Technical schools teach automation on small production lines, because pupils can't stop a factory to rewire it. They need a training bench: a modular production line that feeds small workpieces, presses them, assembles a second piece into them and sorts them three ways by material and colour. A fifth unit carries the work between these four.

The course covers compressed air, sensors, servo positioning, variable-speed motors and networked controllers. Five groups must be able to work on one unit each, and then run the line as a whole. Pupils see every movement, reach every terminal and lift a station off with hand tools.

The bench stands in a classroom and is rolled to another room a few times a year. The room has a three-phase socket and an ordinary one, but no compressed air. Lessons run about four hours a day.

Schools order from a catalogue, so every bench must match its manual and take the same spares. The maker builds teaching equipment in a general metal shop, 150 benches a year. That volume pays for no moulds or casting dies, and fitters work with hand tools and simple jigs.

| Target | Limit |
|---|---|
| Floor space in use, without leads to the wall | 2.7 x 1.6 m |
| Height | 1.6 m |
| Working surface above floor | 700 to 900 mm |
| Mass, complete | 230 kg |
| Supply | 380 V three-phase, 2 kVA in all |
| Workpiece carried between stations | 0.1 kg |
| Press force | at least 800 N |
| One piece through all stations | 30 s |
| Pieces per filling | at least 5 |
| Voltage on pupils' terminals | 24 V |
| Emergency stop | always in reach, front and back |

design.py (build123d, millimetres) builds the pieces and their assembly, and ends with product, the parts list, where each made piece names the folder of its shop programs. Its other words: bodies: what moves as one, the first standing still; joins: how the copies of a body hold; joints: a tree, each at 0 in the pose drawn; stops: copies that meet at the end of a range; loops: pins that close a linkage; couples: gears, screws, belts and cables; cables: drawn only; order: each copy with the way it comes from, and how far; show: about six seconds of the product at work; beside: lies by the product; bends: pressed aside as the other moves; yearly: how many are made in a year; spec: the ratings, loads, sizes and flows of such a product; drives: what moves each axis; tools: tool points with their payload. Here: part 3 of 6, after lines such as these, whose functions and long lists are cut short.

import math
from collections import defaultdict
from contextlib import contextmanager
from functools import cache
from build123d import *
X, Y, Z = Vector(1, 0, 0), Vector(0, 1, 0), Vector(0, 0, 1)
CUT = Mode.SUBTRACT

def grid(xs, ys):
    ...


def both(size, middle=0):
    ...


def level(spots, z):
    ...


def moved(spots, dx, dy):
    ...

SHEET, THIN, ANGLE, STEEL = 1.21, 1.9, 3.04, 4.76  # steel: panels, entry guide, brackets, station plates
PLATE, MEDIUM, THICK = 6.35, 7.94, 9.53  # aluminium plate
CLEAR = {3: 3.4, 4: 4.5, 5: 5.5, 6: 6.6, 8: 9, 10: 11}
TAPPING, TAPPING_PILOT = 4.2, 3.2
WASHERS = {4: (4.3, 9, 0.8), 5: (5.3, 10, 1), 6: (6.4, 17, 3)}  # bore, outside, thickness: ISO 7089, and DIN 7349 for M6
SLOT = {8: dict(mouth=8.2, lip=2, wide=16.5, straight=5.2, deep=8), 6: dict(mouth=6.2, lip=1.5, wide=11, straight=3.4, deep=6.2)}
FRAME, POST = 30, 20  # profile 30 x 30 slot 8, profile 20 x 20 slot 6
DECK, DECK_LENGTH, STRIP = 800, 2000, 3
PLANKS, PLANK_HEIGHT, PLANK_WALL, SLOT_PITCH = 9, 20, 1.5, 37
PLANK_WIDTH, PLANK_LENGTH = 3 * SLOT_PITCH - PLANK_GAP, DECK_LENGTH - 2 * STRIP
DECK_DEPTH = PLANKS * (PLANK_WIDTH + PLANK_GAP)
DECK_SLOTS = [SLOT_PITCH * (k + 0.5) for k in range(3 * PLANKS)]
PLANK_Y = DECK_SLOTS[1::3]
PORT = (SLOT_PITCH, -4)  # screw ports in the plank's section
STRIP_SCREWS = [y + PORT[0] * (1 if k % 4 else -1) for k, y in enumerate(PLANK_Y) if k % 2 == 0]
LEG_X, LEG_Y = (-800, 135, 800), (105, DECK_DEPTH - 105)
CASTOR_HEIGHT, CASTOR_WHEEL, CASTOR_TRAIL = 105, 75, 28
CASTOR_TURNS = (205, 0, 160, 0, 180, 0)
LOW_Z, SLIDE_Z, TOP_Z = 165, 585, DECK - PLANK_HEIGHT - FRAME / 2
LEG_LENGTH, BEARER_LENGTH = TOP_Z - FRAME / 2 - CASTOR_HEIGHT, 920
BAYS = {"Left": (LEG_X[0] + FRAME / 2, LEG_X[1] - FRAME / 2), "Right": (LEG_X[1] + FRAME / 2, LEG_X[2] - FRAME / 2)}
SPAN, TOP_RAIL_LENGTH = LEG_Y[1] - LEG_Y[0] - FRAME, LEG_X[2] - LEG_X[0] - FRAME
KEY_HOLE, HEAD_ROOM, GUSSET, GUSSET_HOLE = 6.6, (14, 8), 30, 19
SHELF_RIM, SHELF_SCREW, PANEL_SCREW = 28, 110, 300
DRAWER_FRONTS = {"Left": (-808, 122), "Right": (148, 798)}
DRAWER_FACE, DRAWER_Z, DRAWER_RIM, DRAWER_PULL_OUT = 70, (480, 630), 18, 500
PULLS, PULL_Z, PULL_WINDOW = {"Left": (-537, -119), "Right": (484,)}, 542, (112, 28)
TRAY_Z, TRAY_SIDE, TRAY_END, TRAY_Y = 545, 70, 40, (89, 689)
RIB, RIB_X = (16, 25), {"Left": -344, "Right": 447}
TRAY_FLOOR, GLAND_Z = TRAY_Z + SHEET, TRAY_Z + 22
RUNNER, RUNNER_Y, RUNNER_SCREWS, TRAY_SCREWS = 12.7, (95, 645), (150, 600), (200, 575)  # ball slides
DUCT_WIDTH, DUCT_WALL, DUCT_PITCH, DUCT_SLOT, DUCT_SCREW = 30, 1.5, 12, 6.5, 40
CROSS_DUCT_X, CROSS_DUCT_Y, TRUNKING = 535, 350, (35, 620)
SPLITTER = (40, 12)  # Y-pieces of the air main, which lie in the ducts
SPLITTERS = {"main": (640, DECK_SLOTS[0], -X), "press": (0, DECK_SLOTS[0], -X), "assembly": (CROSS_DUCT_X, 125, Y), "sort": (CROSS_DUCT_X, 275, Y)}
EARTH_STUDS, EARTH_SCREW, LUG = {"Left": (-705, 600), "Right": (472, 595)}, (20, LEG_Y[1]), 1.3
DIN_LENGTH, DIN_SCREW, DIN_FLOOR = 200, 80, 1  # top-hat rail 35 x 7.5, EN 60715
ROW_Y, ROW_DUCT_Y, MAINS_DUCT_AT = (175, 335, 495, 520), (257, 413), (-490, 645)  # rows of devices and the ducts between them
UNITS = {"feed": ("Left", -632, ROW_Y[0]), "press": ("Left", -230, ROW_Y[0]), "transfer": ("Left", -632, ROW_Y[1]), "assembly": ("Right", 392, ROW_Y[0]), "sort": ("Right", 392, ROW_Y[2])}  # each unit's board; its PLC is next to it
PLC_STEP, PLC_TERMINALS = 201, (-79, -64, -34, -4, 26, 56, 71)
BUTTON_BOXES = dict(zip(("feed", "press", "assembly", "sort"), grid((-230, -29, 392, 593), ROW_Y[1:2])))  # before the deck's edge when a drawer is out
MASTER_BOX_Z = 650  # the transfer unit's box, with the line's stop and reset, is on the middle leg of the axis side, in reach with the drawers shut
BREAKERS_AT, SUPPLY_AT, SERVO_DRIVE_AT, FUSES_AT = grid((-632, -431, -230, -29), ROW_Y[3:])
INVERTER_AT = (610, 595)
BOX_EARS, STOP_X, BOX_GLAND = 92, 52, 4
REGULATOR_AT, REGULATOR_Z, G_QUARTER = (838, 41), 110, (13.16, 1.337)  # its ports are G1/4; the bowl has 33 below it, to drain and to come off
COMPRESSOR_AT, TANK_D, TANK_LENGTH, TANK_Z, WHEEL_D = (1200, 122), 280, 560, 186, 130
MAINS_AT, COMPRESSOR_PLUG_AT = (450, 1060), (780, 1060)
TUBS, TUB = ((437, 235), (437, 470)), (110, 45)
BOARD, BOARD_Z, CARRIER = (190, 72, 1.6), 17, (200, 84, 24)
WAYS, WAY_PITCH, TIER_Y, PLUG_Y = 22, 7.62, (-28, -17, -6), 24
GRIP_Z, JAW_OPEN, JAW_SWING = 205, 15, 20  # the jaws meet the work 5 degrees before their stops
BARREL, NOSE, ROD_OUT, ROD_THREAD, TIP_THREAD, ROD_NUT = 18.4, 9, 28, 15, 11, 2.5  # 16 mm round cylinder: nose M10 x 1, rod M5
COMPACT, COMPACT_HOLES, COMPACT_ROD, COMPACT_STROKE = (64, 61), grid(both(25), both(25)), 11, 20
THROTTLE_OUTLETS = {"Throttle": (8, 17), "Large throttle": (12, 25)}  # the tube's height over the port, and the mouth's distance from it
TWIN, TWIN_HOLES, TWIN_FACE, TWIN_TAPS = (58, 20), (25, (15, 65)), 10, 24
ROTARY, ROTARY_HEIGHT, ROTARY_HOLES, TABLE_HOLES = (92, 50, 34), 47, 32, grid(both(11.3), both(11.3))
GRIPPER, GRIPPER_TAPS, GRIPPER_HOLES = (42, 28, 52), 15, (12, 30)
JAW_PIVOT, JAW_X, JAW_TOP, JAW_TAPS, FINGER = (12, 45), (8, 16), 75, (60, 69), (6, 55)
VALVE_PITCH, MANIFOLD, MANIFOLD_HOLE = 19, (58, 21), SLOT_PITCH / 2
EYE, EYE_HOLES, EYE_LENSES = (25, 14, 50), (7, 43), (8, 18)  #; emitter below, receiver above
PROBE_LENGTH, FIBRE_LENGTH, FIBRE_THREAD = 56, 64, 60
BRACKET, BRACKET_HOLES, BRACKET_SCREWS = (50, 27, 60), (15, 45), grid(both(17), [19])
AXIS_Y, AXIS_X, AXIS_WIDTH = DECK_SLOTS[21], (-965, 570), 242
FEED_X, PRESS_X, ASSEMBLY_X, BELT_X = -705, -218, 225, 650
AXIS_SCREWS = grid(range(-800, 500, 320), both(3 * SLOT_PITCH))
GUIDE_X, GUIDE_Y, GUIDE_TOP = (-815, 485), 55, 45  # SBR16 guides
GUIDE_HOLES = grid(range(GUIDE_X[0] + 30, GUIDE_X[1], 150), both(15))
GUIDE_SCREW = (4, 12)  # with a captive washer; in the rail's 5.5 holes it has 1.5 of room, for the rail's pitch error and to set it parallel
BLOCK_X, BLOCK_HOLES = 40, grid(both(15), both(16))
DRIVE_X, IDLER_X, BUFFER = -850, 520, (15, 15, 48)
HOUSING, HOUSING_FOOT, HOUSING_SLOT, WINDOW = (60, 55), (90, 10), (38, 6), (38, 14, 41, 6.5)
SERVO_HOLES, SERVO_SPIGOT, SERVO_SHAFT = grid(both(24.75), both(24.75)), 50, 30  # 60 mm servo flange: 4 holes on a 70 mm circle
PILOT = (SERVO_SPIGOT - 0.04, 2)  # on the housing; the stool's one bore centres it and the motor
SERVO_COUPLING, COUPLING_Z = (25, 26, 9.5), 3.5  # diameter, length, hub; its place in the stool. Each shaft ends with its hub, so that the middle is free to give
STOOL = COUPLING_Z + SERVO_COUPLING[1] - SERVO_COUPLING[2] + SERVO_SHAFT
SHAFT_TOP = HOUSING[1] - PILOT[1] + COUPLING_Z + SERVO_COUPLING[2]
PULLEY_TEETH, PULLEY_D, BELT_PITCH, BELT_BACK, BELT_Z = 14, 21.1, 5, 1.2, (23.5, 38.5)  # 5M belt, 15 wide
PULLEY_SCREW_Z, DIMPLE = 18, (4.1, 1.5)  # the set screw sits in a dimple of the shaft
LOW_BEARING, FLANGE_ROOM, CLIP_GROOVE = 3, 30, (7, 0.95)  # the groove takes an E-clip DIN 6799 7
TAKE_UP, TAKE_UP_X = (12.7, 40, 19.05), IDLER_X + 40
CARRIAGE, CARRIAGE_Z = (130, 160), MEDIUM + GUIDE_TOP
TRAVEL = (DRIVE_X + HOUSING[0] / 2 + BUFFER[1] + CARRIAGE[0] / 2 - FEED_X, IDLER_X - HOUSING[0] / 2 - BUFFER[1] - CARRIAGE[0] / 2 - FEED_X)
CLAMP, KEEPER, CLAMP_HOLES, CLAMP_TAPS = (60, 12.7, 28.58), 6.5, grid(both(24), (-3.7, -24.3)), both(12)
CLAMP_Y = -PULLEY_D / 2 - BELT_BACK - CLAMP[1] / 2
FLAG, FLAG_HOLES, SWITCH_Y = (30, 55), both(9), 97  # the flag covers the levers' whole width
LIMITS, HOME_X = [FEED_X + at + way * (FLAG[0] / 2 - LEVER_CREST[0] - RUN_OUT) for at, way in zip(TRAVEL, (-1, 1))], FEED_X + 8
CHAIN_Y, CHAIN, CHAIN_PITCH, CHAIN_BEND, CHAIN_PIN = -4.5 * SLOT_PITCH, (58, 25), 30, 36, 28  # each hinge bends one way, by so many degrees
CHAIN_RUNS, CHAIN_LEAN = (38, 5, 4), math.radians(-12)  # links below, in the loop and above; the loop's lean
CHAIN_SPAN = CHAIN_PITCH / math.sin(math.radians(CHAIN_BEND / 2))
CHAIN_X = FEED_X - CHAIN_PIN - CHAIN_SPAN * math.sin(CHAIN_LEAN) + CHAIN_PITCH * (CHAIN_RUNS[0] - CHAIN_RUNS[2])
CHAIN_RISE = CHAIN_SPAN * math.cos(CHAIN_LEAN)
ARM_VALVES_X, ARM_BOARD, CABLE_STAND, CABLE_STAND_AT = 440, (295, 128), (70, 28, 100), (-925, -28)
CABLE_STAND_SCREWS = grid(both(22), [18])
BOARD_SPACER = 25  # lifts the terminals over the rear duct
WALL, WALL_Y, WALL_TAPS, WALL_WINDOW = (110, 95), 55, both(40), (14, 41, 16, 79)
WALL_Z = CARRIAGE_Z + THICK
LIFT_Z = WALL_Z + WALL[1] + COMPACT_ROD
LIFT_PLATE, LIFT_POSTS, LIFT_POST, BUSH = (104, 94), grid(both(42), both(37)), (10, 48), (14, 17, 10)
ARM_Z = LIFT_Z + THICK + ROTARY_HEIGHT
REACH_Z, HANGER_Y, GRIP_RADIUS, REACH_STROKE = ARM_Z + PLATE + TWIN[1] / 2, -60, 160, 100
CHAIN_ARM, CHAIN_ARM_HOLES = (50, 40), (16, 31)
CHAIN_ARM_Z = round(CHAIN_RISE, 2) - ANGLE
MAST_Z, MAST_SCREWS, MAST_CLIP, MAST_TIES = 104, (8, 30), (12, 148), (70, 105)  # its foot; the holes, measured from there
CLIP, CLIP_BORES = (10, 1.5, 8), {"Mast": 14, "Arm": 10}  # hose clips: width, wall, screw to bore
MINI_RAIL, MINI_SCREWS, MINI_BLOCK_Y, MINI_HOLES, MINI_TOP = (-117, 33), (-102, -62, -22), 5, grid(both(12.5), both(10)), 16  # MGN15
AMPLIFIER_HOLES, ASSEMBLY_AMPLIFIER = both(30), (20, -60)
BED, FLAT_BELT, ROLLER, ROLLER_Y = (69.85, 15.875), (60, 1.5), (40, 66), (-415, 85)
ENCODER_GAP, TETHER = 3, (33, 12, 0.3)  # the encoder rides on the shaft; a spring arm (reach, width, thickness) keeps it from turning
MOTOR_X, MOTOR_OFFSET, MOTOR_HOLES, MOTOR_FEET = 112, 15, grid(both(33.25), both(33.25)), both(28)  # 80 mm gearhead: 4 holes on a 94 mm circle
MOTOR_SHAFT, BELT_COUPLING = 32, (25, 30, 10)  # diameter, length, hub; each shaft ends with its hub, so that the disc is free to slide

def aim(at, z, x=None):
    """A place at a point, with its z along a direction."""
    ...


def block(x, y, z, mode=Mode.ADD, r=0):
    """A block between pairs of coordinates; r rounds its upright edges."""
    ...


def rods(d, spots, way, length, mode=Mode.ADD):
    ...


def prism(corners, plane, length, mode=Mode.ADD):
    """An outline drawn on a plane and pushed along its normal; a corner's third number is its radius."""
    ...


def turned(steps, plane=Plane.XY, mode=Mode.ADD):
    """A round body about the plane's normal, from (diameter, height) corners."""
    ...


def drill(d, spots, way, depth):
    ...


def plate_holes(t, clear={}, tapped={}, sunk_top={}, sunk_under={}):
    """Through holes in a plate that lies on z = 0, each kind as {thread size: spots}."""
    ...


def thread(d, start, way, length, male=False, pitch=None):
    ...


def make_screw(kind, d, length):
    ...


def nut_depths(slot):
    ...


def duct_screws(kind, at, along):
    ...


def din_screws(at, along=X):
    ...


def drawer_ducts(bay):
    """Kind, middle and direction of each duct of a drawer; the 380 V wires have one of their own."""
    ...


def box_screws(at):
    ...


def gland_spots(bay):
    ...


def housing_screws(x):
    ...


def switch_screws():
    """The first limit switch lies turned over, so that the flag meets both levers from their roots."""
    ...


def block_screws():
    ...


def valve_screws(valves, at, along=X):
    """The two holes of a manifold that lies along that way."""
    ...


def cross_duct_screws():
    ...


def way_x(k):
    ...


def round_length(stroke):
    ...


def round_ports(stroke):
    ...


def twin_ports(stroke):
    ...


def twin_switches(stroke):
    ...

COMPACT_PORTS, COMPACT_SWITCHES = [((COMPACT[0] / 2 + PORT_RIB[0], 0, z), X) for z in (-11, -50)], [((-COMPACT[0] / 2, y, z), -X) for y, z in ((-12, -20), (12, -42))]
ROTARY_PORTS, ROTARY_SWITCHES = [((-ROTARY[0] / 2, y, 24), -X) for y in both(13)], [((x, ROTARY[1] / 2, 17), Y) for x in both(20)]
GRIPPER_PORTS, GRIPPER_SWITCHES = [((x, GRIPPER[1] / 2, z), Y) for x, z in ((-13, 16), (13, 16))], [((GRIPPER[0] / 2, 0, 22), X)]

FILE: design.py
# ================================================================ bought pieces: drives and guides
@cache
def make_guide_rail():
    with BuildPart() as rail:
        prism([(-20, 0), (20, 0), (20, 5), (9, 5), (4, 18.5), (-4, 18.5), (-9, 5), (-20, 5)], Plane.YZ.offset(GUIDE_X[0]), GUIDE_X[1] - GUIDE_X[0])
        rods(16, [(GUIDE_X[0], 0, 25)], X, GUIDE_X[1] - GUIDE_X[0])
        plate_holes(5, clear={5: GUIDE_HOLES})
    return rail.part


@cache
def make_guide_screw():
    """z = 0 is the underside of its washer."""
    _, outside, thick = WASHERS[GUIDE_SCREW[0]]
    with BuildPart() as screw:
        with Locations((0, 0, thick)):
            add(make_screw("Cap", *GUIDE_SCREW))
        rods(outside, [(0, 0, 0)], Z, thick)
    return screw.part


@cache
def make_guide_block():
    with BuildPart() as bush:
        block(both(22.5), both(22.5), (12, GUIDE_TOP))
        drill(16.06, [(-22.5, 0, 25)], X, 45)
        prism([(-10, 12), (10, 12), (4.8, 20), (-4.8, 20)], Plane.YZ.offset(-22.5), 45, CUT)
        drill(5, level(BLOCK_HOLES, GUIDE_TOP), -Z, 12)
    return bush.part


@cache
def make_timing_pulley():
    with BuildPart() as pulley:
        turned([(8, WINDOW[1] + 0.5), (18, WINDOW[1] + 0.5), (18, 21.5), (26, 21.5), (26, 22.5), (PULLEY_D, 22.5), (PULLEY_D, 39.5), (26, 39.5), (26, 40.5), (8, 40.5)])
        with Locations((0, 0, 31)):
            with PolarLocations(PULLEY_D / 2 - 0.6, PULLEY_TEETH):
                Cylinder(1.5, 17, mode=CUT)
        drill(4, [(9, 0, PULLEY_SCREW_Z)], -X, 6)
    return pulley.part


def band(centres, d, thick, z):
    with BuildPart() as belt:
        with BuildSketch(Plane.XY.offset(z[0])):
            SlotCenterToCenter(centres, d + 2 * thick)
            SlotCenterToCenter(centres, d, mode=CUT)
        extrude(amount=z[1] - z[0])
    return belt.part


@cache
def make_timing_belt():
    return band(IDLER_X - DRIVE_X, PULLEY_D, BELT_BACK, BELT_Z)


@cache
def make_belt_keeper():
    """Its grooves take six teeth of each end of the belt."""
    with BuildPart() as keeper:
        block(both(CLAMP[0] / 2), (-CLAMP[2], -0.2), (0, KEEPER))
        drill(3.2, [(x - CLAMP[0] / 2 + 2.5, BELT_Z[0] - GUIDE_TOP - 0.5, KEEPER - 0.7) for x in range(0, CLAMP[0], BELT_PITCH)], Y, BELT_Z[1] - BELT_Z[0] + 1)
        plate_holes(KEEPER, tapped={3: CLAMP_HOLES})
    return keeper.part


@cache
def make_flat_belt():
    return band(ROLLER_Y[1] - ROLLER_Y[0], ROLLER[0], FLAT_BELT[1], both(FLAT_BELT[0] / 2))


@cache
def make_e_clip():
    with BuildPart() as clip:
        rods(14, [(0, 0, 0)], Z, 0.9)
        drill(7, [(0, 0, 0)], Z, 0.9)
        prism([(0, -2.9), (8, -2.9), (8, 2.9), (0, 2.9)], Plane.XY, 0.9, CUT)
    return clip.part


@cache
def make_buffer():
    with BuildPart() as buffer:
        turned([(0, -9), (4, -9), (4, 0), (BUFFER[0], 0), (BUFFER[0], BUFFER[1] - 2), (BUFFER[0] - 4, BUFFER[1]), (0, BUFFER[1])])
    return buffer.part


@cache
def make_coupling(size, first, second):
    """Two clamp hubs, each bored for its shaft, and between them the part that gives."""
    d, length, hub = size
    far, hollow = length - hub, second + 1
    with BuildPart() as coupling:
        turned([(first, 0), (d, 0), (d, hub), (d - 2, hub), (d - 2, far), (d, far), (d, length), (second, length), (second, far), (hollow, far), (hollow, hub), (first, hub)])
    return coupling.part


@cache
def make_servo_motor():
    """z = 0 is its flange; the shaft points down."""
    with BuildPart() as motor:
        block(both(30), both(30), (0, 7), r=4)
        block(both(30), both(30), (7, 68))
        rods(SERVO_SPIGOT, [(0, 0, 0)], -Z, 3)
        drill(18, level(grid(both(27), both(27)), 7), Z, 61)
        plate_holes(7, clear={4: SERVO_HOLES})
        turned([(0, -3), (11.1, -3), (11.1, 10), (30.1, 10), (30.1, 60), (0, 60)], mode=CUT)
        block((-42, -30), both(12), (44, 62), r=2)
    return motor.part


@cache
def make_servo_shield():
    with BuildPart() as shield:
        block(both(30), both(30), (68, 86))
        drill(18, level(grid(both(27), both(27)), 68), Z, 18)
    return shield.part


@cache
def make_servo_encoder():
    with BuildPart() as encoder:
        turned([(0, 86), (54, 86), (54, 110), (46, 116), (0, 116)])
        block((-38, -20), both(9), (92, 108), r=2)
    return encoder.part


@cache
def make_servo_rotor():
    with BuildPart() as rotor:
        turned([(0, -SERVO_SHAFT), (11, -SERVO_SHAFT), (11, 10.05), (30, 10.05), (30, 59.95), (0, 59.95)])
    return rotor.part


@cache
def make_gearmotor():
    """z = 0 is the gearhead's face; the shaft is on the z axis and points down."""
    with BuildPart() as motor:
        block(both(40), both(40, MOTOR_OFFSET), (0, 50), r=8)
        turned([(0, 50), (78, 50), (78, 120), (70, 127), (0, 127)], Plane((0, MOTOR_OFFSET, 0)))
        rods(34, [(0, 0, 0)], -Z, 3)
        turned([(0, -3), (10.1, -3), (10.1, 10), (36.1, 10), (36.1, 20), (0, 20)], mode=CUT)
        drill(5, level(moved(MOTOR_HOLES, 0, MOTOR_OFFSET), 0), Z, 14)
    return motor.part


@cache
def make_gearmotor_shaft():
    with BuildPart() as output:
        turned([(0, -MOTOR_SHAFT), (10, -MOTOR_SHAFT), (10, 10.05), (36, 10.05), (36, 19.95), (0, 19.95)])
    return output.part


@cache
def make_belt_encoder():
    with BuildPart() as encoder:
        turned([(16.1, 0), (38, 0), (38, 30), (16.1, 30), (16.1, 20), (20.1, 20), (20.1, 10), (16.1, 10)])
    return encoder.part


@cache
def make_encoder_tether():
    """z = 0 is the encoder's face; the arm steps down to the conveyor's side."""
    (reach, width, t), foot = TETHER, -ENCODER_GAP
    with BuildPart() as tether:
        rods(38, [(0, 0, 0)], -Z, t)
        prism([(10, 0), (22, 0), (26, foot + t), (reach + 6, foot + t), (reach + 6, foot), (26, foot), (22, -t), (10, -t)], Plane.XZ.offset(-width / 2), width)
        drill(22, [(0, 0, 0)], -Z, t)
        drill(CLEAR[4], [(reach, 0, foot)], Z, t)
    return tether.part


@cache
def make_encoder_hub():
    with BuildPart() as hub:
        turned([(10, 1), (16, 1), (16, 10.05), (20, 10.05), (20, 19.95), (16, 19.95), (16, 31), (20, 31), (20, 38), (10, 38)])  # it ends in the clamp collar
    return hub.part


@cache
def make_mini_rail():
    with BuildPart() as rail:
        block(both(7.5), MINI_RAIL, (0, 10))
        drill(3, [(x, MINI_RAIL[0], 6.8) for x in both(7.5)], Y, MINI_RAIL[1] - MINI_RAIL[0])
        plate_holes(10, clear={3: grid([0], MINI_SCREWS)})
        drill(6, level(grid([0], MINI_SCREWS), 10), -Z, 4.5)
    return rail.part


@cache
def make_mini_block():
    with BuildPart() as slider:
        block(both(16), both(21), (4, MINI_TOP))
        block(both(7.55), both(21), (4, 10.05), CUT)
        rods(2.9, [(x, -21, 6.8) for x in both(7.5)], Y, 42)
        drill(3, level(MINI_HOLES, MINI_TOP), -Z, 5)
    return slider.part


def chain_cheeks(start, finish, pin, outer):
    """A pair of side plates that end round a hinge: the outer ones have its eyes, the inner ones its pins."""
    half, height = CHAIN[0] / 2, CHAIN[1]
    for way in (1, -1):
        near, far = (half - 2.45, half) if outer else (half - 5, half - 2.5)
        block((start, finish), (way * near, way * far), both(height / 2))
        rods(height, [(pin, way * near, 0)], Y * way, far - near)
        rods(10.08 if outer else 10, [(pin, way * (half - 2.5), 0)], Y * way, 2.5, CUT if outer else Mode.ADD)


@cache
def make_chain_link():
    (width, height), middle = CHAIN, CHAIN_PITCH / 2
    with BuildPart() as link:
        chain_cheeks(0, middle + 2, 0, True)
        chain_cheeks(middle - 2, CHAIN_PITCH, CHAIN_PITCH, False)
        for way in (1, -1):
            block(both(2, middle), (way * (width / 2 - 3), way * (width / 2 - 2)), both(height / 2))
            block((middle - 2, middle + 13), both(width / 2 - 4), (way * (height / 2 - 2.4), way * height / 2))
    return link.part


def chain_bracket(outer):
    """Its hinge is on the origin."""
    floor = -CHAIN[1] / 2
    with BuildPart() as bracket:
        chain_cheeks(0, CHAIN_PIN + 10, 0, outer)
        block((16, CHAIN_PIN + 10), both(CHAIN[0] / 2 - (1 if outer else 4)), (floor, floor + 3))
        for y in range(-15, 16, 10):  # teeth, to which the tubes and leads are tied
            block((CHAIN_PIN + 10, CHAIN_PIN + 18), both(2.5, y), (floor, floor + 3))
        drill(CLEAR[4], level(grid([CHAIN_PIN], both(SLOT_PITCH / 2)), floor), Z, 3)
    return bracket.part


@cache
def make_chain_anchor():
    return chain_bracket(False)


@cache
def make_chain_end():
    return chain_bracket(True)

# ================================================================ the assembly book: places, bodies, joins and order
places, bodies = defaultdict(list), defaultdict(list, bench=[])
joins, joints, drives, couples, stops, loops = [], [], [], [], [], []
ends, straights, ducts, fasteners = {}, {}, [], {}
now = dict(at=Location(), body="bench", steps=[], count=0)


def point(at):
    return [round(v, 3) for v in (now["at"] * Pos(Vector(at))).position]


def heading(way):
    return [round(b - a, 3) for a, b in zip(point((0, 0, 0)), point(way))]


@contextmanager
def within(at=Location(), body=None):
    """What follows is placed relative to at, and moves with that body."""
    before = now["at"], now["body"]
    now.update(at=now["at"] * at, body=body or now["body"])
    yield
    now["at"], now["body"] = before


@contextmanager
def aside(name, way=Z, travel=100, path=None):
    """What follows is built on the side and then brought in as one."""
    outer, now["steps"] = now["steps"], []
    now["count"] += 1
    name = f"{name} {now['count']}"
    yield
    outer += [{"group": name, "steps": now["steps"]}, {"put": ["@" + name], **approach(way, travel, path)}]
    now["steps"] = outer


def approach(way, travel, path=None):
    return {"path": [heading(move) for move in path]} if path else {"from": heading(way), "travel": travel}


def copy(piece, at=Location(), body=None):
    places[piece].append(now["at"] * (at if isinstance(at, Location) else Pos(Vector(at))))
    name = f"{piece}-{len(places[piece])}"
    bodies[body or now["body"]].append(name)
    return name


def step(names, way=Z, travel=100, path=None, **how):
    now["steps"].append({"put": names, **(how if "in_place" in how else {**approach(way, travel, path), **how})})
    return names


def put(piece, *where, **how):
    return step([copy(piece, at) for at in where or [Location()]], **how)


def screws(kind, d, length, spots, way=-Z, travel=None, path=None):
    """Screws with their heads on these spots and their shanks along way. Steel set screws, and screws in what moves, go in with threadlocker."""
    name = f"{kind} screw {'' if kind == 'Tapping' else 'M'}{d}x{length}"
    standard = {"Cap": "ISO4762 M", "Button": "ISO7380 M", "Sunk": "ISO10642 M", "Set": "ISO4026 M", "Nylon": "ISO4026 M", "Tapping": "TAPPING "}[kind]
    fasteners[name] = {"bought": f"{standard}{d}x{length}", **({"finish": "white plastic", "material": "PA6"} if kind == "Nylon" else {"finish": "zinc steel"})}
    return put(name, *[aim(at, -way) for at in spots], way=-way, travel=travel or length + 5, path=path)


def t_nuts(slot, d, spots, face=Z, along=X):
    """Hammer nuts, dropped into a slot and turned a quarter; a spring ball keeps each where it is put."""
    name, (top, foot) = f"Slot {slot} nut M{d}", nut_depths(slot)
    fasteners[name] = {"bought": f"hammer nut M{d} for slot {slot}, with spring ball", "finish": "zinc steel", "material": "steel", "threads": [thread(d, (0, 0, -top), -Z, foot - top)]}
    for at in spots:
        put(name, aim(at, face, along), way=face, travel=15, turn={"at": point(at), "axis": heading(face), "angle": 90})


def joint(name, kind, moves, at, axis, span=None, **more):
    joints.append({"name": name, "type": kind, "on": now["body"], "moves": moves, "at": point(at), "axis": heading(axis), **({"range": list(span)} if span else {}), **more})


def drive(name, by, rated, peak, speed):
    drives.append({"joint": name, "by": by, "rated": rated, "peak": peak, "speed": speed, "brake": False})


def end(name, at, way, run=0):
    """Where a cable or tube leaves a part, which way, and how far it must then run straight."""
    ends[name], straights[name] = (now["body"], point(at), heading(way)), run


# ---------------------------------------------------------------- units that several stations share
def fit_out(name, case, ports, switches, outlets, along=Z, leads=(-Z, -Z), throttle="Throttle"):
    """Throttles and reed switches of one actuator; outlets and leads: the ways that their tubes and wires leave."""
    height, mouth = THROTTLE_OUTLETS[throttle]
    for k, ((at, way), outlet) in enumerate(zip(ports, outlets)):
        put(throttle, aim(at, way, outlet), way=way, travel=10)
        end(f"{name} air {k}", Vector(at) + way * height + outlet * mouth, outlet)
    for k, ((at, way), lead) in enumerate(zip(switches, leads)):
        joins.append([case, *put("Reed switch", aim(at, way, along), way=way, travel=8), "clamp"])
        end(f"{name} switch {k}", Vector(at) + way * 3 + lead * 11, lead)


def actuator(name, case, mover, stroke, rated, speed, out=False, kind="slide", axis=Z, more=(), **how):
    """A bought actuator on the z axis, with its joint; rated at 0.5 MPa, peak at 0.6."""
    # A cylinder is rated by its push
    parts = step([copy(case), copy(mover, (0, 0, stroke * out), name), *[copy(piece, at, name) for piece, at in more]], **how)
    joint(name, kind, name, (0, 0, 0), axis, (-stroke, 0) if out else (0, stroke))
    drive(name, parts[:2], rated, round(1.2 * rated, 2), speed)
    return parts[0]


def round_cylinder(name, at, stroke, tip=None, out=False, switches=2):
    with within(at):
        case = actuator(name, f"Cylinder 16x{stroke}", f"Piston rod 16x{stroke}", stroke, 100, 200, out, way=-Z, travel=40 + stroke * out)
        put("Nose nut", (0, 0, ANGLE), travel=35 + stroke * out)
        with within(Pos(0, 0, ROD_OUT - TIP_THREAD + stroke * out), name):
            put("Rod nut", (0, 0, -ROD_NUT), travel=20)  # sets and locks the tool on the rod
            if tip:
                put(tip, travel=20)
        for k, z in enumerate((-23, 23 - round_length(stroke))[:switches]):
            joins.append([case, *put("Band switch", Pos(0, 0, z) * Rot(0, 0, 180), way=-Z, travel=round_length(stroke)), "clamp"])
            end(f"{name} switch {k}", (-BARREL / 2 - 3.5, 0, z - 10), -Z)
        fit_out(name, case, round_ports(stroke), (), (-Z, -Z))


def gripper(name, finger, finger_at=Location(), **how):
    pivot = Vector(JAW_PIVOT[0], 0, JAW_PIVOT[1])
    turns = {f"{name} jaw {k + 1}": Rot(0, 0, 180 * k) * Pos(pivot) * Rot(0, JAW_OPEN, 0) * Pos(-pivot) for k in range(2)}
    case, *jaws = step([copy("Gripper"), *[copy("Gripper jaw", turn, jaw) for jaw, turn in turns.items()]], **how)
    for (jaw, turn), part in zip(turns.items(), jaws):
        with within(turn):
            joint(jaw, "hinge", jaw, pivot, -Y, (0, JAW_SWING))
            drive(jaw, [case, part], 0.35, 0.42, 200)
            with within(body=jaw):
                put(finger, finger_at, way=X, travel=20)
                screws("Button", 4, 12, [(JAW_X[1] + FINGER[0], 0, z) for z in JAW_TAPS], -X)
    return case


def hose_clip(kind, name, at, screw, way=Y):
    """A clip under the head of a screw; way is that of its hoses."""
    (_, wall, reach), d = CLIP, CLIP_BORES[kind]
    with within(at):
        put(f"{kind} hose clip", travel=15)
        screws(*screw, [(0, 0, wall)])
        end(name, (reach + d / 2, 0, d / 2), way)


def rotary(name, angle, speed):
    """A rack-and-pinion rotary table, screwed down on z = 0."""
    case = actuator(name, "Rotary actuator", "Rotary table", angle, 0.9, speed, kind="hinge", travel=60)
    screws("Cap", 5, 35, [(x, 0, ROTARY[2] - 6) for x in both(ROTARY_HOLES)])
    fit_out(name, case, ROTARY_PORTS, ROTARY_SWITCHES, (-Y, Y), X, (-X, X))


def valve_island(unit, names, double=(), **how):
    """A manifold on z = 0 with a 5/2 valve for each actuator; those in double keep their state without power."""
    count, height = len(names), MANIFOLD[1]
    half, xs = VALVE_PITCH * (count + 1) / 2, [(k - (count - 1) / 2) * VALVE_PITCH for k in range(count)]
    parts = [copy(f"Manifold {count}"), *[copy("Silencer", aim((-half, y, height / 2), -X)) for y in both(19)]]
    for x, name in zip(xs, names):
        parts.append(copy("Valve", (x, 0, height)))
        for k in range(2):
            end(f"{name} valve {k}", (x, 18 * k - 9, height + 39), Z)
        for k in range(1 + (name in double)):
            parts.append(copy("Valve coil", Pos(x, 0, height) * Rot(0, 0, 180 * k)))
            end(f"{name} coil {k}", (x, 60 * (2 * k - 1), height + 38), Y * (2 * k - 1))
    step(parts, **how)
    screws("Button", 4, 25, level(valve_screws(count, (0, 0)), height))
    end(f"{unit} air", (half + 14, 0, height / 2), X)


IN_TRAY, IN_PLATE, IN_AXIS = ("Tapping", TAPPING, 9.5), ("Button", 4, 5), ("Button", 4, 8)


def din_rail(fixing):
    put("DIN rail", travel=20)
    screws(*fixing, level(din_screws((0, 0)), DIN_FLOOR))
    return f"DIN rail-{len(places['DIN rail'])}"


def on_rail(rail, piece, x=0):
    joins.append([rail, *put(piece, (x, 0, 0), travel=20), "snap"])


def terminal_module(name, fixing):
    """Board, terminals and D-sub socket in their carrier, on a rail at z = 0."""
    rail, top = din_rail(fixing), BOARD_Z + BOARD[2]
    with aside("terminal module", travel=20):
        joins.append([rail, *put("Board carrier"), "snap"])
        with aside("board", X, BOARD[0] + 10):
            board, = put("Terminal board", (0, 0, BOARD_Z))
            joins.append([board, *put("Terminal block", (0, 0, top), travel=10), "solder"])
            joins.append([board, *put("D-sub socket", (0, PLUG_Y, top), travel=10), "solder"])
        joins.append([f"Board carrier-{len(places['Board carrier'])}", *put("Carrier end", way=X, travel=10), "press"])
    joins.append([f"D-sub socket-{len(places['D-sub socket'])}", *put("D-sub plug", (0, PLUG_Y, top), travel=15), "press"])  # plugged in and held by its two jack screws
    end(f"{name} plug", (0, PLUG_Y, top + 50), Z)
    end(f"{name} supply", (way_x(WAYS - 1), TIER_Y[1] - 5.5, top + 21), -Y)
    for k in range(WAYS):
        end(f"{name} way {k}", (way_x(k), TIER_Y[2] - 5.5, top + 33), -Y)

def duct(kind, at, z, along=X, fixing=IN_PLATE, spots=None):
    place = aim((*at, z), Z, along)
    base, = put(f"{kind} duct", place, travel=20)
    screws(*fixing, level(spots or duct_screws(kind, at, along), z + DUCT_WALL))
    for name, (x, y, flow) in SPLITTERS.items():
        if z == DECK and (Vector(x, y) - Vector(at)).cross(along).length < 1:
            with within(aim((x, y, z + DUCT_WALL), Z, flow)):
                joins.append([*put("Tube splitter", travel=50), base, "rests"])
                for mouth, way, side in (("in", -1, 0), ("left", 1, 1), ("right", 1, -1)):
                    end(f"{name} splitter {mouth}", (way * SPLITTER[0] / 2, side * SPLITTER[1] / 2, SPLITTER[1] / 2), X * way)
    joins.append([base, *put(f"{kind} duct lid", place, travel=10), "snap"])
    ducts.append((kind, Vector(point((*at, z))), along))


def photo_eye(name, look=-X):
    """One flat side lies on the plane y = 7."""
    put("Photo eye", aim((0, 0, 0), Z, -look), way=-Y, travel=20)
    screws("Cap", 3, 18, [(0, -EYE[1] / 2, z) for z in EYE_HOLES], Y)
    end(name, look * -5 + Z * 25, -look)


def probe(piece, name, at, way, wall, nut_in_front=False):
    """A threaded sensor that looks along way; its lock nut bears on a wall so far behind its face."""
    nut, length = ("Fibre nut", FIBRE_LENGTH) if piece == "Fibre head" else ("Sensor nut", PROBE_LENGTH)
    side = way if nut_in_front else -way
    put(piece, aim(at, way), way=-way, travel=60)
    put(nut, aim(Vector(at) - way * wall, side), way=side, travel=2 + (wall if nut_in_front else length - wall))
    end(name, Vector(at) - way * length, -way)


def amplifier(name, at):
    put("Fibre amplifier", (*at, STEEL), travel=40)
    screws("Cap", 3, 8, level(moved(grid(AMPLIFIER_HOLES, [0]), *at), STEEL + 4))
    end(name, (at[0] + 25, at[1], STEEL + 20), X)
    end(f"{name} lead", (at[0] - 25, at[1], STEEL + 20), -X)


def bearing(name, at, body, travel=15, **how):
    return step([copy(f"Bearing {name} outer ring", at), copy(f"Bearing {name} inner ring", at, body)], travel=travel, **how)


def stack(pieces, at, height, base, travel):
    for k, piece in enumerate(pieces):
        name, = put(piece, Vector(at) + Z * height * k, travel=travel)
        if base:
            joins.append([name, base, "rests"])
        base = name


def loose(name, pieces, at, height, way, span, travel, follows="bench", **more):
    """Work that only lies there."""
    with within(body=name):
        stack(pieces, at, height, None, travel)
    with within(body=follows):
        joint(name, "slide", name, at, way, span, loose=True, **more)


def sill_caps(xs, y, z):
    for x in xs:
        sill = next(f"{piece}-{k + 1}" for piece in ("Press sill", "Tower sill", "Shelf rail") for k, at in enumerate(places[piece]) if (at.position - Vector(point((x, y, z)))).length < 1)
        joins.append([sill, *put("End cap", aim((x, y, z), -Y), way=-Y, travel=10), "press"])


@contextmanager
def station(name, at, deck_screws):
    """A station is built on the side and set on the deck; its nest is lined up with the arm's gripper before its screws are tightened."""
    with within(Pos(*at, DECK)):
        t_nuts(8, 5, level(deck_screws, 0))
        with aside(name, travel=300):
            yield
        put("Washer M5", *level(deck_screws, STEEL), travel=10)
        screws("Cap", 5, 12, level(deck_screws, STEEL + WASHERS[5][2]))


# ---------------------------------------------------------------- frame, drawers and deck
def rail(piece, start, way, length, ends_fixed=(True, True), x=None, **how):
    """A rail with button screws in its fixed ends, whose heads slide into the slots that it meets."""
    lip = SLOT[8]["lip"]
    with aside("rail", **how):
        put(piece, aim(start, way, x))
        for at, inward, fixed in zip((Vector(start) - way * lip, Vector(start) + way * (length + lip)), (way, -way), ends_fixed):
            if fixed:
                screws("Button", 8, 20, [at], inward)


def corner_bracket(x, y):
    foot, back = (x + GUSSET_HOLE, y, LOW_Z + FRAME / 2), (x, y, LOW_Z + FRAME / 2 + GUSSET_HOLE)
    t_nuts(8, 6, [foot])
    t_nuts(8, 6, [back], X, Z)
    put("Corner bracket", (x, y, foot[2]), travel=40)
    screws("Button", 6, 12, [Vector(foot) + Z * 5])
    screws("Button", 6, 12, [Vector(back) + X * 5], -X)


def build_frame():
    corners, inner, half = grid(LEG_X, LEG_Y), LEG_Y[0] + FRAME / 2, FRAME / 2
    put("Leg", *level(corners, CASTOR_HEIGHT))
    for x in LEG_X:
        rail("Cross rail", (x, inner, LOW_Z), Y, SPAN, travel=LEG_LENGTH)
    for bay, (x0, x1) in BAYS.items():
        for y in LEG_Y:
            rail(f"{bay} rail", (x0, y, LOW_Z), X, x1 - x0, (bay == "Left", True), travel=LEG_LENGTH)
            corner_bracket(x0, y)
        spots = {way: [(x, y + way * half, LOW_Z) for x in both((x1 - x0 - 1) / 2 - SHELF_SCREW, (x0 + x1) / 2)] for way, y in zip((1, -1), LEG_Y)}
        for way, at in spots.items():
            t_nuts(8, 5, at, Y * way)
        put(f"{bay} shelf", Pos((x0 + x1) / 2, DECK_DEPTH / 2, LOW_Z + half) * Rot(180, 0, 0), travel=LEG_LENGTH)
        for way, at in spots.items():
            screws("Button", 5, 8, [Vector(s) + Y * way * SHEET for s in at], Y * -way)
    t_nuts(8, 4, [(*EARTH_SCREW, LOW_Z + half)])
    earth_lug("frame", (*EARTH_SCREW, LOW_Z + half))
    screws("Button", 4, 8, [(*EARTH_SCREW, LOW_Z + half + LUG)])
    for x in LEG_X:
        rail("Cross rail", (x, inner, SLIDE_Z), Y, SPAN, travel=200)
    with aside("top frame"):
        put("Top rail", *[aim((BAYS["Left"][0], y, TOP_Z), X, Y) for y in LEG_Y])
        for x, way in ((BAYS["Left"][0], X), (BAYS["Right"][1], -X)):
            if way.X < 0:
                rail("Cross rail", (LEG_X[1], inner, TOP_Z), Y, SPAN, path=[X * 700])
            screws("Button", 8, 20, [Vector(x, y, TOP_Z) - way * SLOT[8]["lip"] for y in LEG_Y], way)
        bearers = put("Bearer", *[aim((x, (DECK_DEPTH - BEARER_LENGTH) / 2, TOP_Z), Y, -X) for x in LEG_X[::2]], way=Y, travel=BEARER_LENGTH)
        for way in (-Y, Y):  # caps over the sawn ends, which a hand under the deck's edge would meet
            caps = put("Bearer cap", *[aim(Vector(x, DECK_DEPTH / 2, TOP_Z) + way * BEARER_LENGTH / 2, way) for x in LEG_X[::2]], way=way, travel=10)
            joins.extend([bearer, cap, "press"] for bearer, cap in zip(bearers, caps))
    screws("Cap", 8, 40, level(corners, TOP_Z + half - HEAD_ROOM[1]))
    for k, (at, turn) in enumerate(zip(corners, CASTOR_TURNS)):
        with within(Pos(*at, CASTOR_HEIGHT) * Rot(0, 0, turn)):
            axle, fork, wheel = (CASTOR_TRAIL, 0, CASTOR_WHEEL / 2 - CASTOR_HEIGHT), f"castor fork {k + 1}", f"castor wheel {k + 1}"
            step([copy("Castor stem"), copy("Castor fork", body=fork), copy("Castor wheel", aim(axle, Y), wheel)], way=-Z, travel=30)
            joint(fork, "hinge", fork, (0, 0, -15), Z)
            with within(body=fork):
                joint(wheel, "hinge", wheel, axle, Y)
    for x, way in ((LEG_X[0] - half, -X), (LEG_X[2] + half, X)):
        spots = [(x, y, z) for y, z in grid(both(PANEL_SCREW, DECK_DEPTH / 2), (LOW_Z, TOP_Z))]
        t_nuts(8, 5, spots, way, Y)
        put("Side panel", aim((x, DECK_DEPTH / 2, (LOW_Z + TOP_Z) / 2), way, Y), way=way, travel=30)
        screws("Button", 5, 8, [Vector(s) + way * SHEET for s in spots], -way)
    with within(aim((LEG_X[2] + half, LEG_Y[0], CASTOR_HEIGHT + 15 + TRUNKING[1] / 2), X, Z)):
        t_nuts(8, 4, [(x, 0, 0) for x in both(250)])
        put("Trunking", travel=30)
        screws("Button", 4, 8, [(x, 0, 1.5) for x in both(250)], travel=40)
    with within(aim((LEG_X[1], LEG_Y[1] + half, MASTER_BOX_Z), Y, Z)):
        t_nuts(8, 4, level(box_screws((0, 0)), 0))
        button_box("transfer", ("Button", 4, 8))


def button_box(unit, fixing):
    box = cased("Button box", fixing)
    joins.append([box, *put("Stop button", (STOP_X, 0, 55), travel=40), "clamp"])
    end(f"{unit} buttons", (0, -40 - BOX_GLAND, 30), -Y)
    end(f"{unit} stop", (STOP_X, -11, 30), -Y, run=32)


def earth_lug(name, at):
    put("Earth lug", at, travel=15)
    end(f"{name} earth", Vector(at) + Vector(16, 0, 2.5), X)


def controls(bay):
    """The 24 V terminals face the ducts between the rows, the 380 V ones the back."""
    earth_lug(bay, (*EARTH_STUDS[bay], TRAY_FLOOR))
    screws("Button", 4, 10, [(*EARTH_STUDS[bay], TRAY_Z)], Z)
    put("Earth nut", (*EARTH_STUDS[bay], TRAY_FLOOR + LUG), travel=15)
    for unit, (where, x, y) in UNITS.items():
        if where == bay:
            facing = 1 if y < ROW_DUCT_Y[1] else -1
            with within(Pos(x, y, TRAY_FLOOR) * Rot(0, 0, 90 + 90 * facing)):
                terminal_module(f"{unit} drawer", IN_TRAY)
            with within(Pos(x + PLC_STEP, y, TRAY_FLOOR)):
                on_rail(din_rail(IN_TRAY), "PLC")
                for k, s in enumerate(PLC_TERMINALS):
                    end(f"{unit} plc {k}", (s, 37 * (-1 if k < 2 and y == ROW_Y[0] else facing), 76), Z)
            if unit in BUTTON_BOXES:
                with within(Pos(*BUTTON_BOXES[unit], TRAY_FLOOR)):
                    button_box(unit, IN_TRAY)
    if bay == "Left":
        with within(Pos(*BREAKERS_AT, TRAY_FLOOR)):
            on_rail(din_rail(IN_TRAY), "Breakers")
            for name, x in (("in", -63), ("earth", -33), ("drives", 27), ("supply", 57)):
                end(f"breakers {name}", (x, 32, 50), Z)
        with within(Pos(*SUPPLY_AT, TRAY_FLOOR)):
            rail = din_rail(IN_TRAY)
            for piece, x, y, z, back, front in (("Power supply", -52, 54, 100, ["in"], ["out"]),
                                                ("Safety relay", 20, 42, 85, [], ["in", "loop out", "loop back", "reset", "signal", "dump", "out", "coil"]),
                                                ("Contactor", 70, 31, 65, ["in", "servo", "inverter"], ["coil"])):
                on_rail(rail, piece, x)
                for names, way, pitch in ((back, 1, 12), (front, -1, 5)):
                    for k, name in enumerate(names):
                        end(f"{piece.lower()} {name}", (x + pitch * (k - (len(names) - 1) / 2), y * way, z), Z)
        with within(Pos(*FUSES_AT, TRAY_FLOOR)):
            on_rail(din_rail(IN_TRAY), "Fuse block")
            for k, name in enumerate(("in", "relay", *[f"{unit} plc" for unit in UNITS], "switched", *[f"{unit} board" for unit in UNITS])):
                end(f"fuse {name}", (8 * k - 48, -27, 42), Z)
        with within(Pos(*SERVO_DRIVE_AT, TRAY_FLOOR)):
            cased("Servo drive", IN_TRAY)
            for name, x, way in (("mains", -55, Y), ("power", 0, Y), ("encoder", 55, Y), ("pulses", -6, -Y), ("limits", 6, -Y)):
                end(f"servo drive {name}", Vector(x, 0, 21) + way * 75, way)
    else:
        with within(Pos(*INVERTER_AT, TRAY_FLOOR)):
            cased("Inverter", IN_TRAY)
            for name, at, way in (("mains", (-50, 40, 21), Y), ("motor", (50, 40, 21), Y), ("earth", (8 - BOX_EARS, 0, 12), -X), ("speed", (BOX_EARS - 8, 0, 50), X)):
                end(f"inverter {name}", at, way)


def build_drawer(bay):
    *row_ducts, left_duct, right_duct = drawer_ducts(bay).values()
    (x0, x1), name = BAYS[bay], f"{bay.lower()} drawer"
    for x, way in ((x0, X), (x1, -X)):
        t_nuts(8, 5, [(x, y, SLIDE_Z) for y in RUNNER_SCREWS], way, Y)
        place = aim((x, sum(RUNNER_Y) / 2, SLIDE_Z), way, Y)
        step([copy("Runner channel", place), copy("Runner blade", place, name)], way=way, travel=30)
        screws("Button", 5, 8, [Vector(x, y, SLIDE_Z) + way * 1.5 for y in RUNNER_SCREWS], -way, 20)
    joint(name, "slide", name, (x0 + 6, RUNNER_Y[0], SLIDE_Z), -Y, (0, DRAWER_PULL_OUT))
    with within(body=name):
        with aside(name, -Y, TRAY_Y[1] + 30):
            tray, = put(f"{bay} drawer tray", ((x0 + x1) / 2, 0, TRAY_Z))
            front, = put(f"{bay} drawer front", aim((sum(DRAWER_FRONTS[bay]) / 2, DRAWER_FACE, sum(DRAWER_Z) / 2), Y, X), way=-Y, travel=40)
            joins.append([tray, front, "weld"])  # TIG stitches along the ends of the tray's sides
            joins.append([tray, *put("Tray rib", Pos(RIB_X[bay], sum(TRAY_Y) / 2, TRAY_Z) * Rot(180, 0, 0), way=-Z, travel=30), "weld"])
            put("Cable gland", *[aim((*at, GLAND_Z), Y) for at in gland_spots(bay)], way=Y, travel=20)
            put("Gland nut", *[aim((x, y - SHEET, GLAND_Z), -Y) for x, y in gland_spots(bay)], way=-Y, travel=15)
            for pull in put("Drawer pull", *[aim((x, DRAWER_FACE, PULL_Z), -Y, -X) for x in PULLS[bay]], way=-Y, travel=25):
                joins.append([front, pull, "snap"])
            controls(bay)
            for kind, at, along in row_ducts:
                duct(kind, at, TRAY_FLOOR, along, IN_TRAY)
        for x, way in ((x0, X), (x1, -X)):
            screws("Button", 4, 6, [Vector(x, y, SLIDE_Z) + way * (RUNNER + SHEET) for y in TRAY_SCREWS], -way)
        for kind, at, along in (left_duct, right_duct):
            duct(kind, at, TRAY_FLOOR, along, IN_TRAY)


def cased(piece, fixing):
    case, = put(piece, travel=30)
    screws(*fixing, level(box_screws((0, 0)), 2))
    return case


def build_deck():
    under, middle = DECK - PLANK_HEIGHT, DECK - PLANK_HEIGHT / 2
    for y in PLANK_Y:
        with aside("plank", travel=30):
            put("Deck plank", aim((-PLANK_LENGTH / 2, y, middle), X, Y))
            t_nuts(8, 6, [(x, y, under) for x in LEG_X[::2]], -Z)
    for x, inward in zip(LEG_X[::2], (X, -X)):
        heads, from_the_front = level(grid([x], PLANK_Y), under - FRAME - WASHERS[6][2]), [Z * -45, inward * 40, Y * -DECK_DEPTH]
        put("Washer M6", *heads, path=from_the_front)  # they bridge the bearers' slots
        screws("Cap", 6, 40, heads, Z, path=from_the_front)
    for x, way in ((-DECK_LENGTH / 2, -X), (PLANK_LENGTH / 2, X)):
        put("Deck strip", aim((x, 0, middle), X, Y), way=way, travel=20)
        screws("Tapping", TAPPING, 16, [(way.X * DECK_LENGTH / 2, y, middle + PORT[1]) for y in STRIP_SCREWS], -way)
    for kind, at, along, spots in (*[("Long", (0, y), X, duct_screws("Long", (0, y), X)) for y in (DECK_SLOTS[0], DECK_SLOTS[-1])],
                                   ("Cross", (CROSS_DUCT_X, CROSS_DUCT_Y), Y, [(CROSS_DUCT_X, CROSS_DUCT_Y + s) for s, _ in cross_duct_screws()])):
        t_nuts(8, 4, level(spots, DECK))
        duct(kind, at, DECK, along, ("Button", 4, 8), spots)


def build_services():
    feet = [(x, DECK_SLOTS[1]) for x in both(12, REGULATOR_AT[0])]
    t_nuts(8, 5, level(feet, DECK))
    put("Regulator bracket", (REGULATOR_AT[0], REGULATOR_AT[1] - ANGLE, DECK), travel=50)
    screws("Cap", 5, 10, level(feet, DECK + ANGLE))
    with within(Pos(*REGULATOR_AT, DECK + REGULATOR_Z)):
        with aside("air unit", Y, 20):
            put("Regulator")
            put("Shut-off valve", aim((-20, 20, 0), -X), way=-X, travel=20)
        screws("Button", 4, 10, [(x, -ANGLE, 0) for x in both(13)], Y)
        end("air in", (36, 20, 0), X)
        end("dump valve", (-20, 32, -10), -X)
        end("air out", (-86, 20, 0), -X)
    for at in TUBS:
        tub, = step([copy("Core tub", (*at, DECK)), copy("Tub lid", (*at, DECK + TUB[1]))])[:1]
        joins.extend([tub, f"Deck plank-{k + 1}", "rests"] for k, y in enumerate(PLANK_Y) if abs(y - at[1]) < PLANK_WIDTH / 2 + TUB[0] / 2 - 12)
    mains = put("Mains plug", aim((*MAINS_AT, 30), X), travel=80) + put("Compressor plug", aim((*COMPRESSOR_PLUG_AT, 18), -X), travel=80)
    end("mains", (*MAINS_AT, 30), -X)
    end("compressor plug", (*COMPRESSOR_PLUG_AT, 18), X)
    with within(Pos(*COMPRESSOR_AT, 0)):
        saddle = TANK_Z + TANK_D / 2 + 12
        end("tank", (-70, 420, saddle + 26), -X)
        end("pressure switch", (0, 448, saddle + 40), Y)
        return mains + step([copy("Air tank"), *[copy("Compressor wheel", aim((x, 120, WHEEL_D / 2), X)) for x in both(152)], copy("Compressor pump", (18, 240, saddle)),
                     *[copy("Fan cowl", aim((18, 240 + 118 * way, saddle + 72), Y * way)) for way in (1, -1)], copy("Pressure switch", (0, 420, saddle + 12))], way=X, travel=200)


# ---------------------------------------------------------------- transfer axis and arm
def pulley_unit(x, turn, body):
    """The lower bearing is pressed onto the shaft first. The upper one goes in last, by a sleeve on both its rings, with the shaft's collar on the anvil."""
    with within(Pos(x, 0, MEDIUM) * Rot(0, 0, turn)):
        with aside("pulley unit", travel=70):
            housing, = put("Pulley housing")
            pulley, = step([copy("Timing pulley", body=body)], way=X, travel=50)
            with aside("pulley shaft", -Z, SHAFT_TOP + 5):
                spindle, = step([copy("Pulley shaft", body=body)])
                lower = bearing("F608", aim((0, 0, LOW_BEARING), Z), body, travel=SHAFT_TOP)
            upper = bearing("F608", aim((0, 0, HOUSING[1]), -Z), body, travel=30)
            with within(body=body):
                joins.append([spindle, *put("E-clip", (0, 0, HOUSING[1]), way=-X, travel=15), "snap"])
                screws("Set", 4, 6, [(10 - DIMPLE[1], 0, PULLEY_SCREW_Z)], -X, 30)
            joins.extend([seat, ring, "press"] for pair in (lower, upper) for seat, ring in zip((housing, spindle), pair))
            put("Buffer", aim((HOUSING[0] / 2, 0, BUFFER[2]), X), way=X, travel=15)
        screws("Cap", 5, 16, level(housing_screws(0), HOUSING_FOOT[1]))
    joint(body, "hinge", body, (x, 0, MEDIUM + 30), Z)
    return pulley, spindle


def guide_screws(y):
    put("Guide screw", *level(moved(GUIDE_HOLES, 0, y), MEDIUM + 5), travel=GUIDE_SCREW[1] + 5)


def build_axis():
    put("Axis plate")
    pulley, spindle = pulley_unit(DRIVE_X, 0, "drive pulley")
    idler, _ = pulley_unit(IDLER_X, 180, "idler")
    put("Take-up block", (TAKE_UP_X, 0, MEDIUM), travel=30)
    screws("Cap", 4, 25, level(grid([TAKE_UP_X], both(13)), MEDIUM + TAKE_UP[2]))
    screws("Cap", 5, 25, [(TAKE_UP_X + TAKE_UP[0] / 2, 0, MEDIUM + 7)], -X)
    belt, = put("Timing belt", ((DRIVE_X + IDLER_X) / 2, 0, MEDIUM), in_place="threaded")
    with within(Pos(FEED_X, 0, CARRIAGE_Z), "carriage"):
        clamp, = put("Belt clamp", (0, CLAMP_Y, 0), way=-Y, travel=30)
        put("Belt keeper", aim((0, CLAMP_Y + CLAMP[1] / 2 + BELT_BACK + KEEPER, 0), -Y, X), travel=40)
        screws("Cap", 3, 20, [(x, CLAMP_Y - CLAMP[1] / 2, z) for x, z in CLAMP_HOLES], Y)
    for y in both(GUIDE_Y):
        step([copy("Guide rail", (0, y, MEDIUM)), *[copy("Guide block", (x, y, MEDIUM), "carriage") for x in both(BLOCK_X, FEED_X)]], travel=70)
    guide_screws(-GUIDE_Y)
    with within(Pos(DRIVE_X, 0, MEDIUM + HOUSING[1] - PILOT[1])):
        coupling, = step([copy("Servo coupling", (0, 0, COUPLING_Z), "drive pulley")], travel=20)
        put("Motor stool", travel=50)
        with within(Pos(0, 0, STOOL)):
            motor, rotor, *_ = step([copy("Servo motor"), copy("Servo rotor", body="drive pulley"), copy("Servo shield"), copy("Servo encoder")], travel=40)
            screws("Cap", 4, 65, level(SERVO_HOLES, 7), travel=100)
            end("servo power", (-42, 0, 53), -X)
            end("servo encoder", (-38, 0, 100), -X)
    joins.extend([[coupling, spindle, "clamp"], [coupling, rotor, "clamp"]])
    joint("transfer", "slide", "carriage", (FEED_X, -GUIDE_Y, MEDIUM + 25), X, TRAVEL)
    drive("transfer", [motor, rotor], 57, 170, 400)  # 0.64 N m, 1.9 at peak, on a pulley that feeds 70 mm a turn
    couples.extend([{"follows": "drive pulley", "drive": "transfer", "ratio": round(360 / (BELT_PITCH * PULLEY_TEETH), 4), "between": [pulley, clamp], "belt": belt},
                    {"follows": "idler", "drive": "drive pulley", "between": [idler, pulley], "belt": belt}])
    stops.extend({"joint": "transfer", "at": at, "between": ["Carriage-1", f"Buffer-{k + 1}"]} for k, at in enumerate(TRAVEL))
    for k, x in enumerate(LIMITS):
        step([copy(piece, Pos(x, SWITCH_Y, MEDIUM + 5) * Rot(0, 180 * (1 - k), 0) * Pos(0, 0, -5)) for piece in ("Limit switch", "Switch lever")], travel=20)
        end(f"limit {k}", (x, SWITCH_Y + 9, MEDIUM + 5), Y)
    put("Home switch", (HOME_X + 20, SWITCH_Y, MEDIUM), travel=25)
    end("home", (HOME_X + 20, SWITCH_Y + 9, MEDIUM + 5), Y)
    screws("Cap", 3, 16, level(switch_screws(), MEDIUM + 10))
    with within(Pos(*CABLE_STAND_AT, MEDIUM)):
        put("Cable stand", travel=20)
        screws("Button", 4, 10, level(CABLE_STAND_SCREWS, ANGLE))
    put("Board spacer", *level(din_screws(ARM_BOARD), MEDIUM), travel=15)
    with within(Pos(*ARM_BOARD, MEDIUM + BOARD_SPACER) * Rot(0, 0, 180)):
        terminal_module("transfer", IN_AXIS)


def build_arm():
    with within(body="carriage"):
        with aside("carriage", travel=40):
            put("Carriage", (0, 0, CARRIAGE_Z))
            put("Lift wall", *[aim((0, y + THICK / 2, WALL_Z), -Y, X) for y in both(WALL_Y)], travel=20)
            screws("Sunk", 5, 20, level(grid(WALL_TAPS, both(WALL_Y)), CARRIAGE_Z), Z)
            put("Switch flag", aim((0, CARRIAGE[1] / 2 + ANGLE, CARRIAGE_Z + THICK / 2), -Y, X), way=Y, travel=20)
            screws("Button", 4, 10, [(x, CARRIAGE[1] / 2 + ANGLE, CARRIAGE_Z + THICK / 2) for x in FLAG_HOLES], -Y)
        screws("Cap", 5, 20, level(block_screws(), WALL_Z))
        with within(Pos(-FEED_X, 0, 0), "bench"):
            guide_screws(GUIDE_Y)  # the rear guide is tightened as the carriage is run along it, which sets it parallel
        screws("Cap", 4, 20, level(grid(CLAMP_TAPS, [CLAMP_Y]), WALL_Z))
        roof_z, face = WALL_Z + WALL[1], -WALL_Y - THICK / 2
        with aside("lift", travel=110):
            roof, = put("Lift roof", (0, 0, roof_z))
            joins.extend([roof, bush, "press"] for bush in put("Lift bush", *level(LIFT_POSTS, roof_z), way=-Z, travel=15))
            with within(Pos(0, 0, roof_z)):
                case = actuator("lift", "Compact cylinder", "Compact rod", COMPACT_STROKE, 980, 100, way=-Z, travel=30)
                screws("Cap", 6, 70, level(COMPACT_HOLES, -COMPACT[1]), Z)
                fit_out("lift", case, COMPACT_PORTS, COMPACT_SWITCHES, (-Y, -Y), throttle="Large throttle")
        screws("Sunk", 5, 20, level(grid(WALL_TAPS, both(WALL_Y)), roof_z + THICK))
        put("Chain arm", Pos(0, face, CHAIN_ARM_Z) * Rot(0, 0, 180), way=-Y, travel=20)
        screws("Button", 4, 12, [(0, face - ANGLE, CHAIN_ARM_Z + z) for z in CHAIN_ARM_HOLES], Y)
        with within(aim((-WALL[0] / 2, -WALL_Y, MAST_Z), -X, -Y)):
            put("Hose mast", travel=15)
            screws("Button", 4, 10, level(grid([0], MAST_SCREWS), ANGLE))
            hose_clip("Mast", "mast clip", Pos(*MAST_CLIP, ANGLE), ("Button", 4, 5))
    with within(body="lift"):
        with aside("lift plate", travel=60):
            put("Lift plate", (0, 0, LIFT_Z))
            put("Lift post", *level(LIFT_POSTS, LIFT_Z), way=-Z, travel=10)
            screws("Button", 5, 20, level(LIFT_POSTS, LIFT_Z + THICK))  # tightened once the posts have found their bushes
        screws("Sunk", 10, 25, [(0, 0, LIFT_Z + THICK)])
        with within(Pos(0, 0, LIFT_Z + THICK)):
            rotary("swing", 90, 90)  # it swings with the reach drawn in: 0.007 kg m2 meet the absorber at twice this speed, with 35 mJ of its 39
    with within(body="swing"):
        put("Arm plate", (0, 0, ARM_Z), travel=20)
        screws("Sunk", 5, 14, level(TABLE_HOLES, ARM_Z + PLATE))
        with within(aim((0, HANGER_Y + TWIN_FACE, REACH_Z), -Y, X)):
            case = actuator("reach", "Reach cylinder", "Reach rods", REACH_STROKE, 175, 200, way=Y, travel=30)
            *plain, clipped = [(x, TWIN[1] / 2, -s) for x, s in grid(both(TWIN_HOLES[0]), TWIN_HOLES[1])]
            screws("Cap", 4, 25, plain, -Y)
            hose_clip("Arm", "swing clip", aim(clipped, Y, X), ("Cap", 4, 30), -Y)
            fit_out("reach", case, twin_ports(REACH_STROKE), twin_switches(REACH_STROKE), (X, -X))
    with within(aim((0, HANGER_Y, GRIP_Z), -Y, X), "reach"):
        with aside("hand", travel=20):
            put("Hanger")
            with within(Pos(0, 0, PLATE)):
                with aside("arm", travel=20):
                    case = gripper("arm", "Arm finger", Rot(90, 0, 0))
                screws("Sunk", 5, 14, [(x, 0, -PLATE) for x in both(GRIPPER_TAPS)], Z)
        screws("Button", 4, 14, [(-TWIN_TAPS, REACH_Z - GRIP_Z, PLATE)])
        hose_clip("Arm", "hand clip", Pos(TWIN_TAPS, REACH_Z - GRIP_Z, PLATE), ("Button", 4, 14), -Y)
        with within(Pos(0, 0, PLATE)):
            fit_out("arm", case, GRIPPER_PORTS, GRIPPER_SWITCHES, (Z, Z), leads=[Z])


def chain_bends(travel):
    """The angle of each hinge of the drag chain, with the carriage so far from home."""
    rolled, rest = divmod(travel + CHAIN_SPAN * math.sin(CHAIN_LEAN) + CHAIN_PITCH, 2 * CHAIN_PITCH)
    first = CHAIN_RUNS[0] - rolled - 0.5 - math.degrees(math.asin((rest - CHAIN_PITCH) / CHAIN_SPAN)) / CHAIN_BEND
    return [CHAIN_BEND * max(0, min(1, k - first, first + CHAIN_RUNS[1] + 1 - k)) for k in range(sum(CHAIN_RUNS))]


def chain_pose(travel):
    bends = chain_bends(travel)
    settle = bends.index(CHAIN_BEND) + 1, len(bends) - 3
    return {f"chain link {k + 1}": round(bend - home, 3) for k, (bend, home) in enumerate(zip(bends, chain_bends(0))) if k not in settle}


def build_chain():
    feet = level(grid([CHAIN_PIN], both(SLOT_PITCH / 2)), -CHAIN[1] / 2)
    at, body, moving_end = Pos(CHAIN_X, 0, 0), "bench", (FEED_X - CHAIN_PIN, 0, CHAIN_RISE)
    with within(at):
        t_nuts(8, 4, feet)
        put("Chain anchor", travel=30)
        screws("Button", 4, 10, [Vector(s) + Z * 3 for s in feet])
    with within(Pos(moving_end), "carriage"):
        put("Chain end", travel=30)
        screws("Button", 4, 12, [Vector(s) + Z * 3 for s in feet])
        put("Lock nut", *[aim(Vector(s) - Z * ANGLE, -Z) for s in feet], way=-Z, travel=10)
    at *= Rot(0, 0, 180)
    for k, bend in enumerate(chain_bends(0)):
        at, link = at * Rot(0, -bend, 0), f"chain link {k + 1}"
        with within(at, body):
            joint(link, "hinge", link, (0, 0, 0), -Y, (round(-bend - 2 * (k > 0), 2), round(CHAIN_BEND + 1 - bend, 2)), limp=True)
            step([copy("Chain link", body=link)], in_place="opened")  # its cheeks spring open over the pins of the link before
        at, body = at * Pos(CHAIN_PITCH, 0, 0), link
    loops.append({"between": [body, "carriage"], "at": point(moving_end), "axis": heading(Y)})


def build_transfer():
    with within(Pos(0, AXIS_Y, DECK)):
        t_nuts(8, 5, level(AXIS_SCREWS, 0))
        with aside("axis", travel=250):
            build_axis()
            with within(Pos(FEED_X, 0, 0)):
                build_arm()
        screws("Cap", 5, 14, level(AXIS_SCREWS, MEDIUM))
        with within(Pos(0, CHAIN_Y, CHAIN[1] / 2)):
            build_chain()
        with within(Pos(ARM_VALVES_X, CHAIN_Y, 0)):
            t_nuts(8, 4, level(valve_screws(4, (0, 0)), 0))
            valve_island("transfer", ("lift", "swing", "reach", "arm"), ("swing", "arm"))


# ---------------------------------------------------------------- the four stations
def wiring_corner(unit, board, duct_at, along=Y):
    with within(Pos(*board, STEEL) * Rot(0, 0, 90 if along.Y else 180)):
        terminal_module(unit, IN_PLATE)
    duct(unit.capitalize(), duct_at, STEEL, along)


def cylinder_pair(at, cylinders, side):
    """A bracket at a spot, with round cylinders that push toward +y; their ports look to that side."""
    with within(Pos(at)):
        with aside("cylinders", -Y, 110):
            put("Cylinder bracket")
            for z, spec in zip(BRACKET_HOLES, cylinders):
                if spec:
                    round_cylinder(spec[0], aim((0, 0, z), Y, side), *spec[1:])
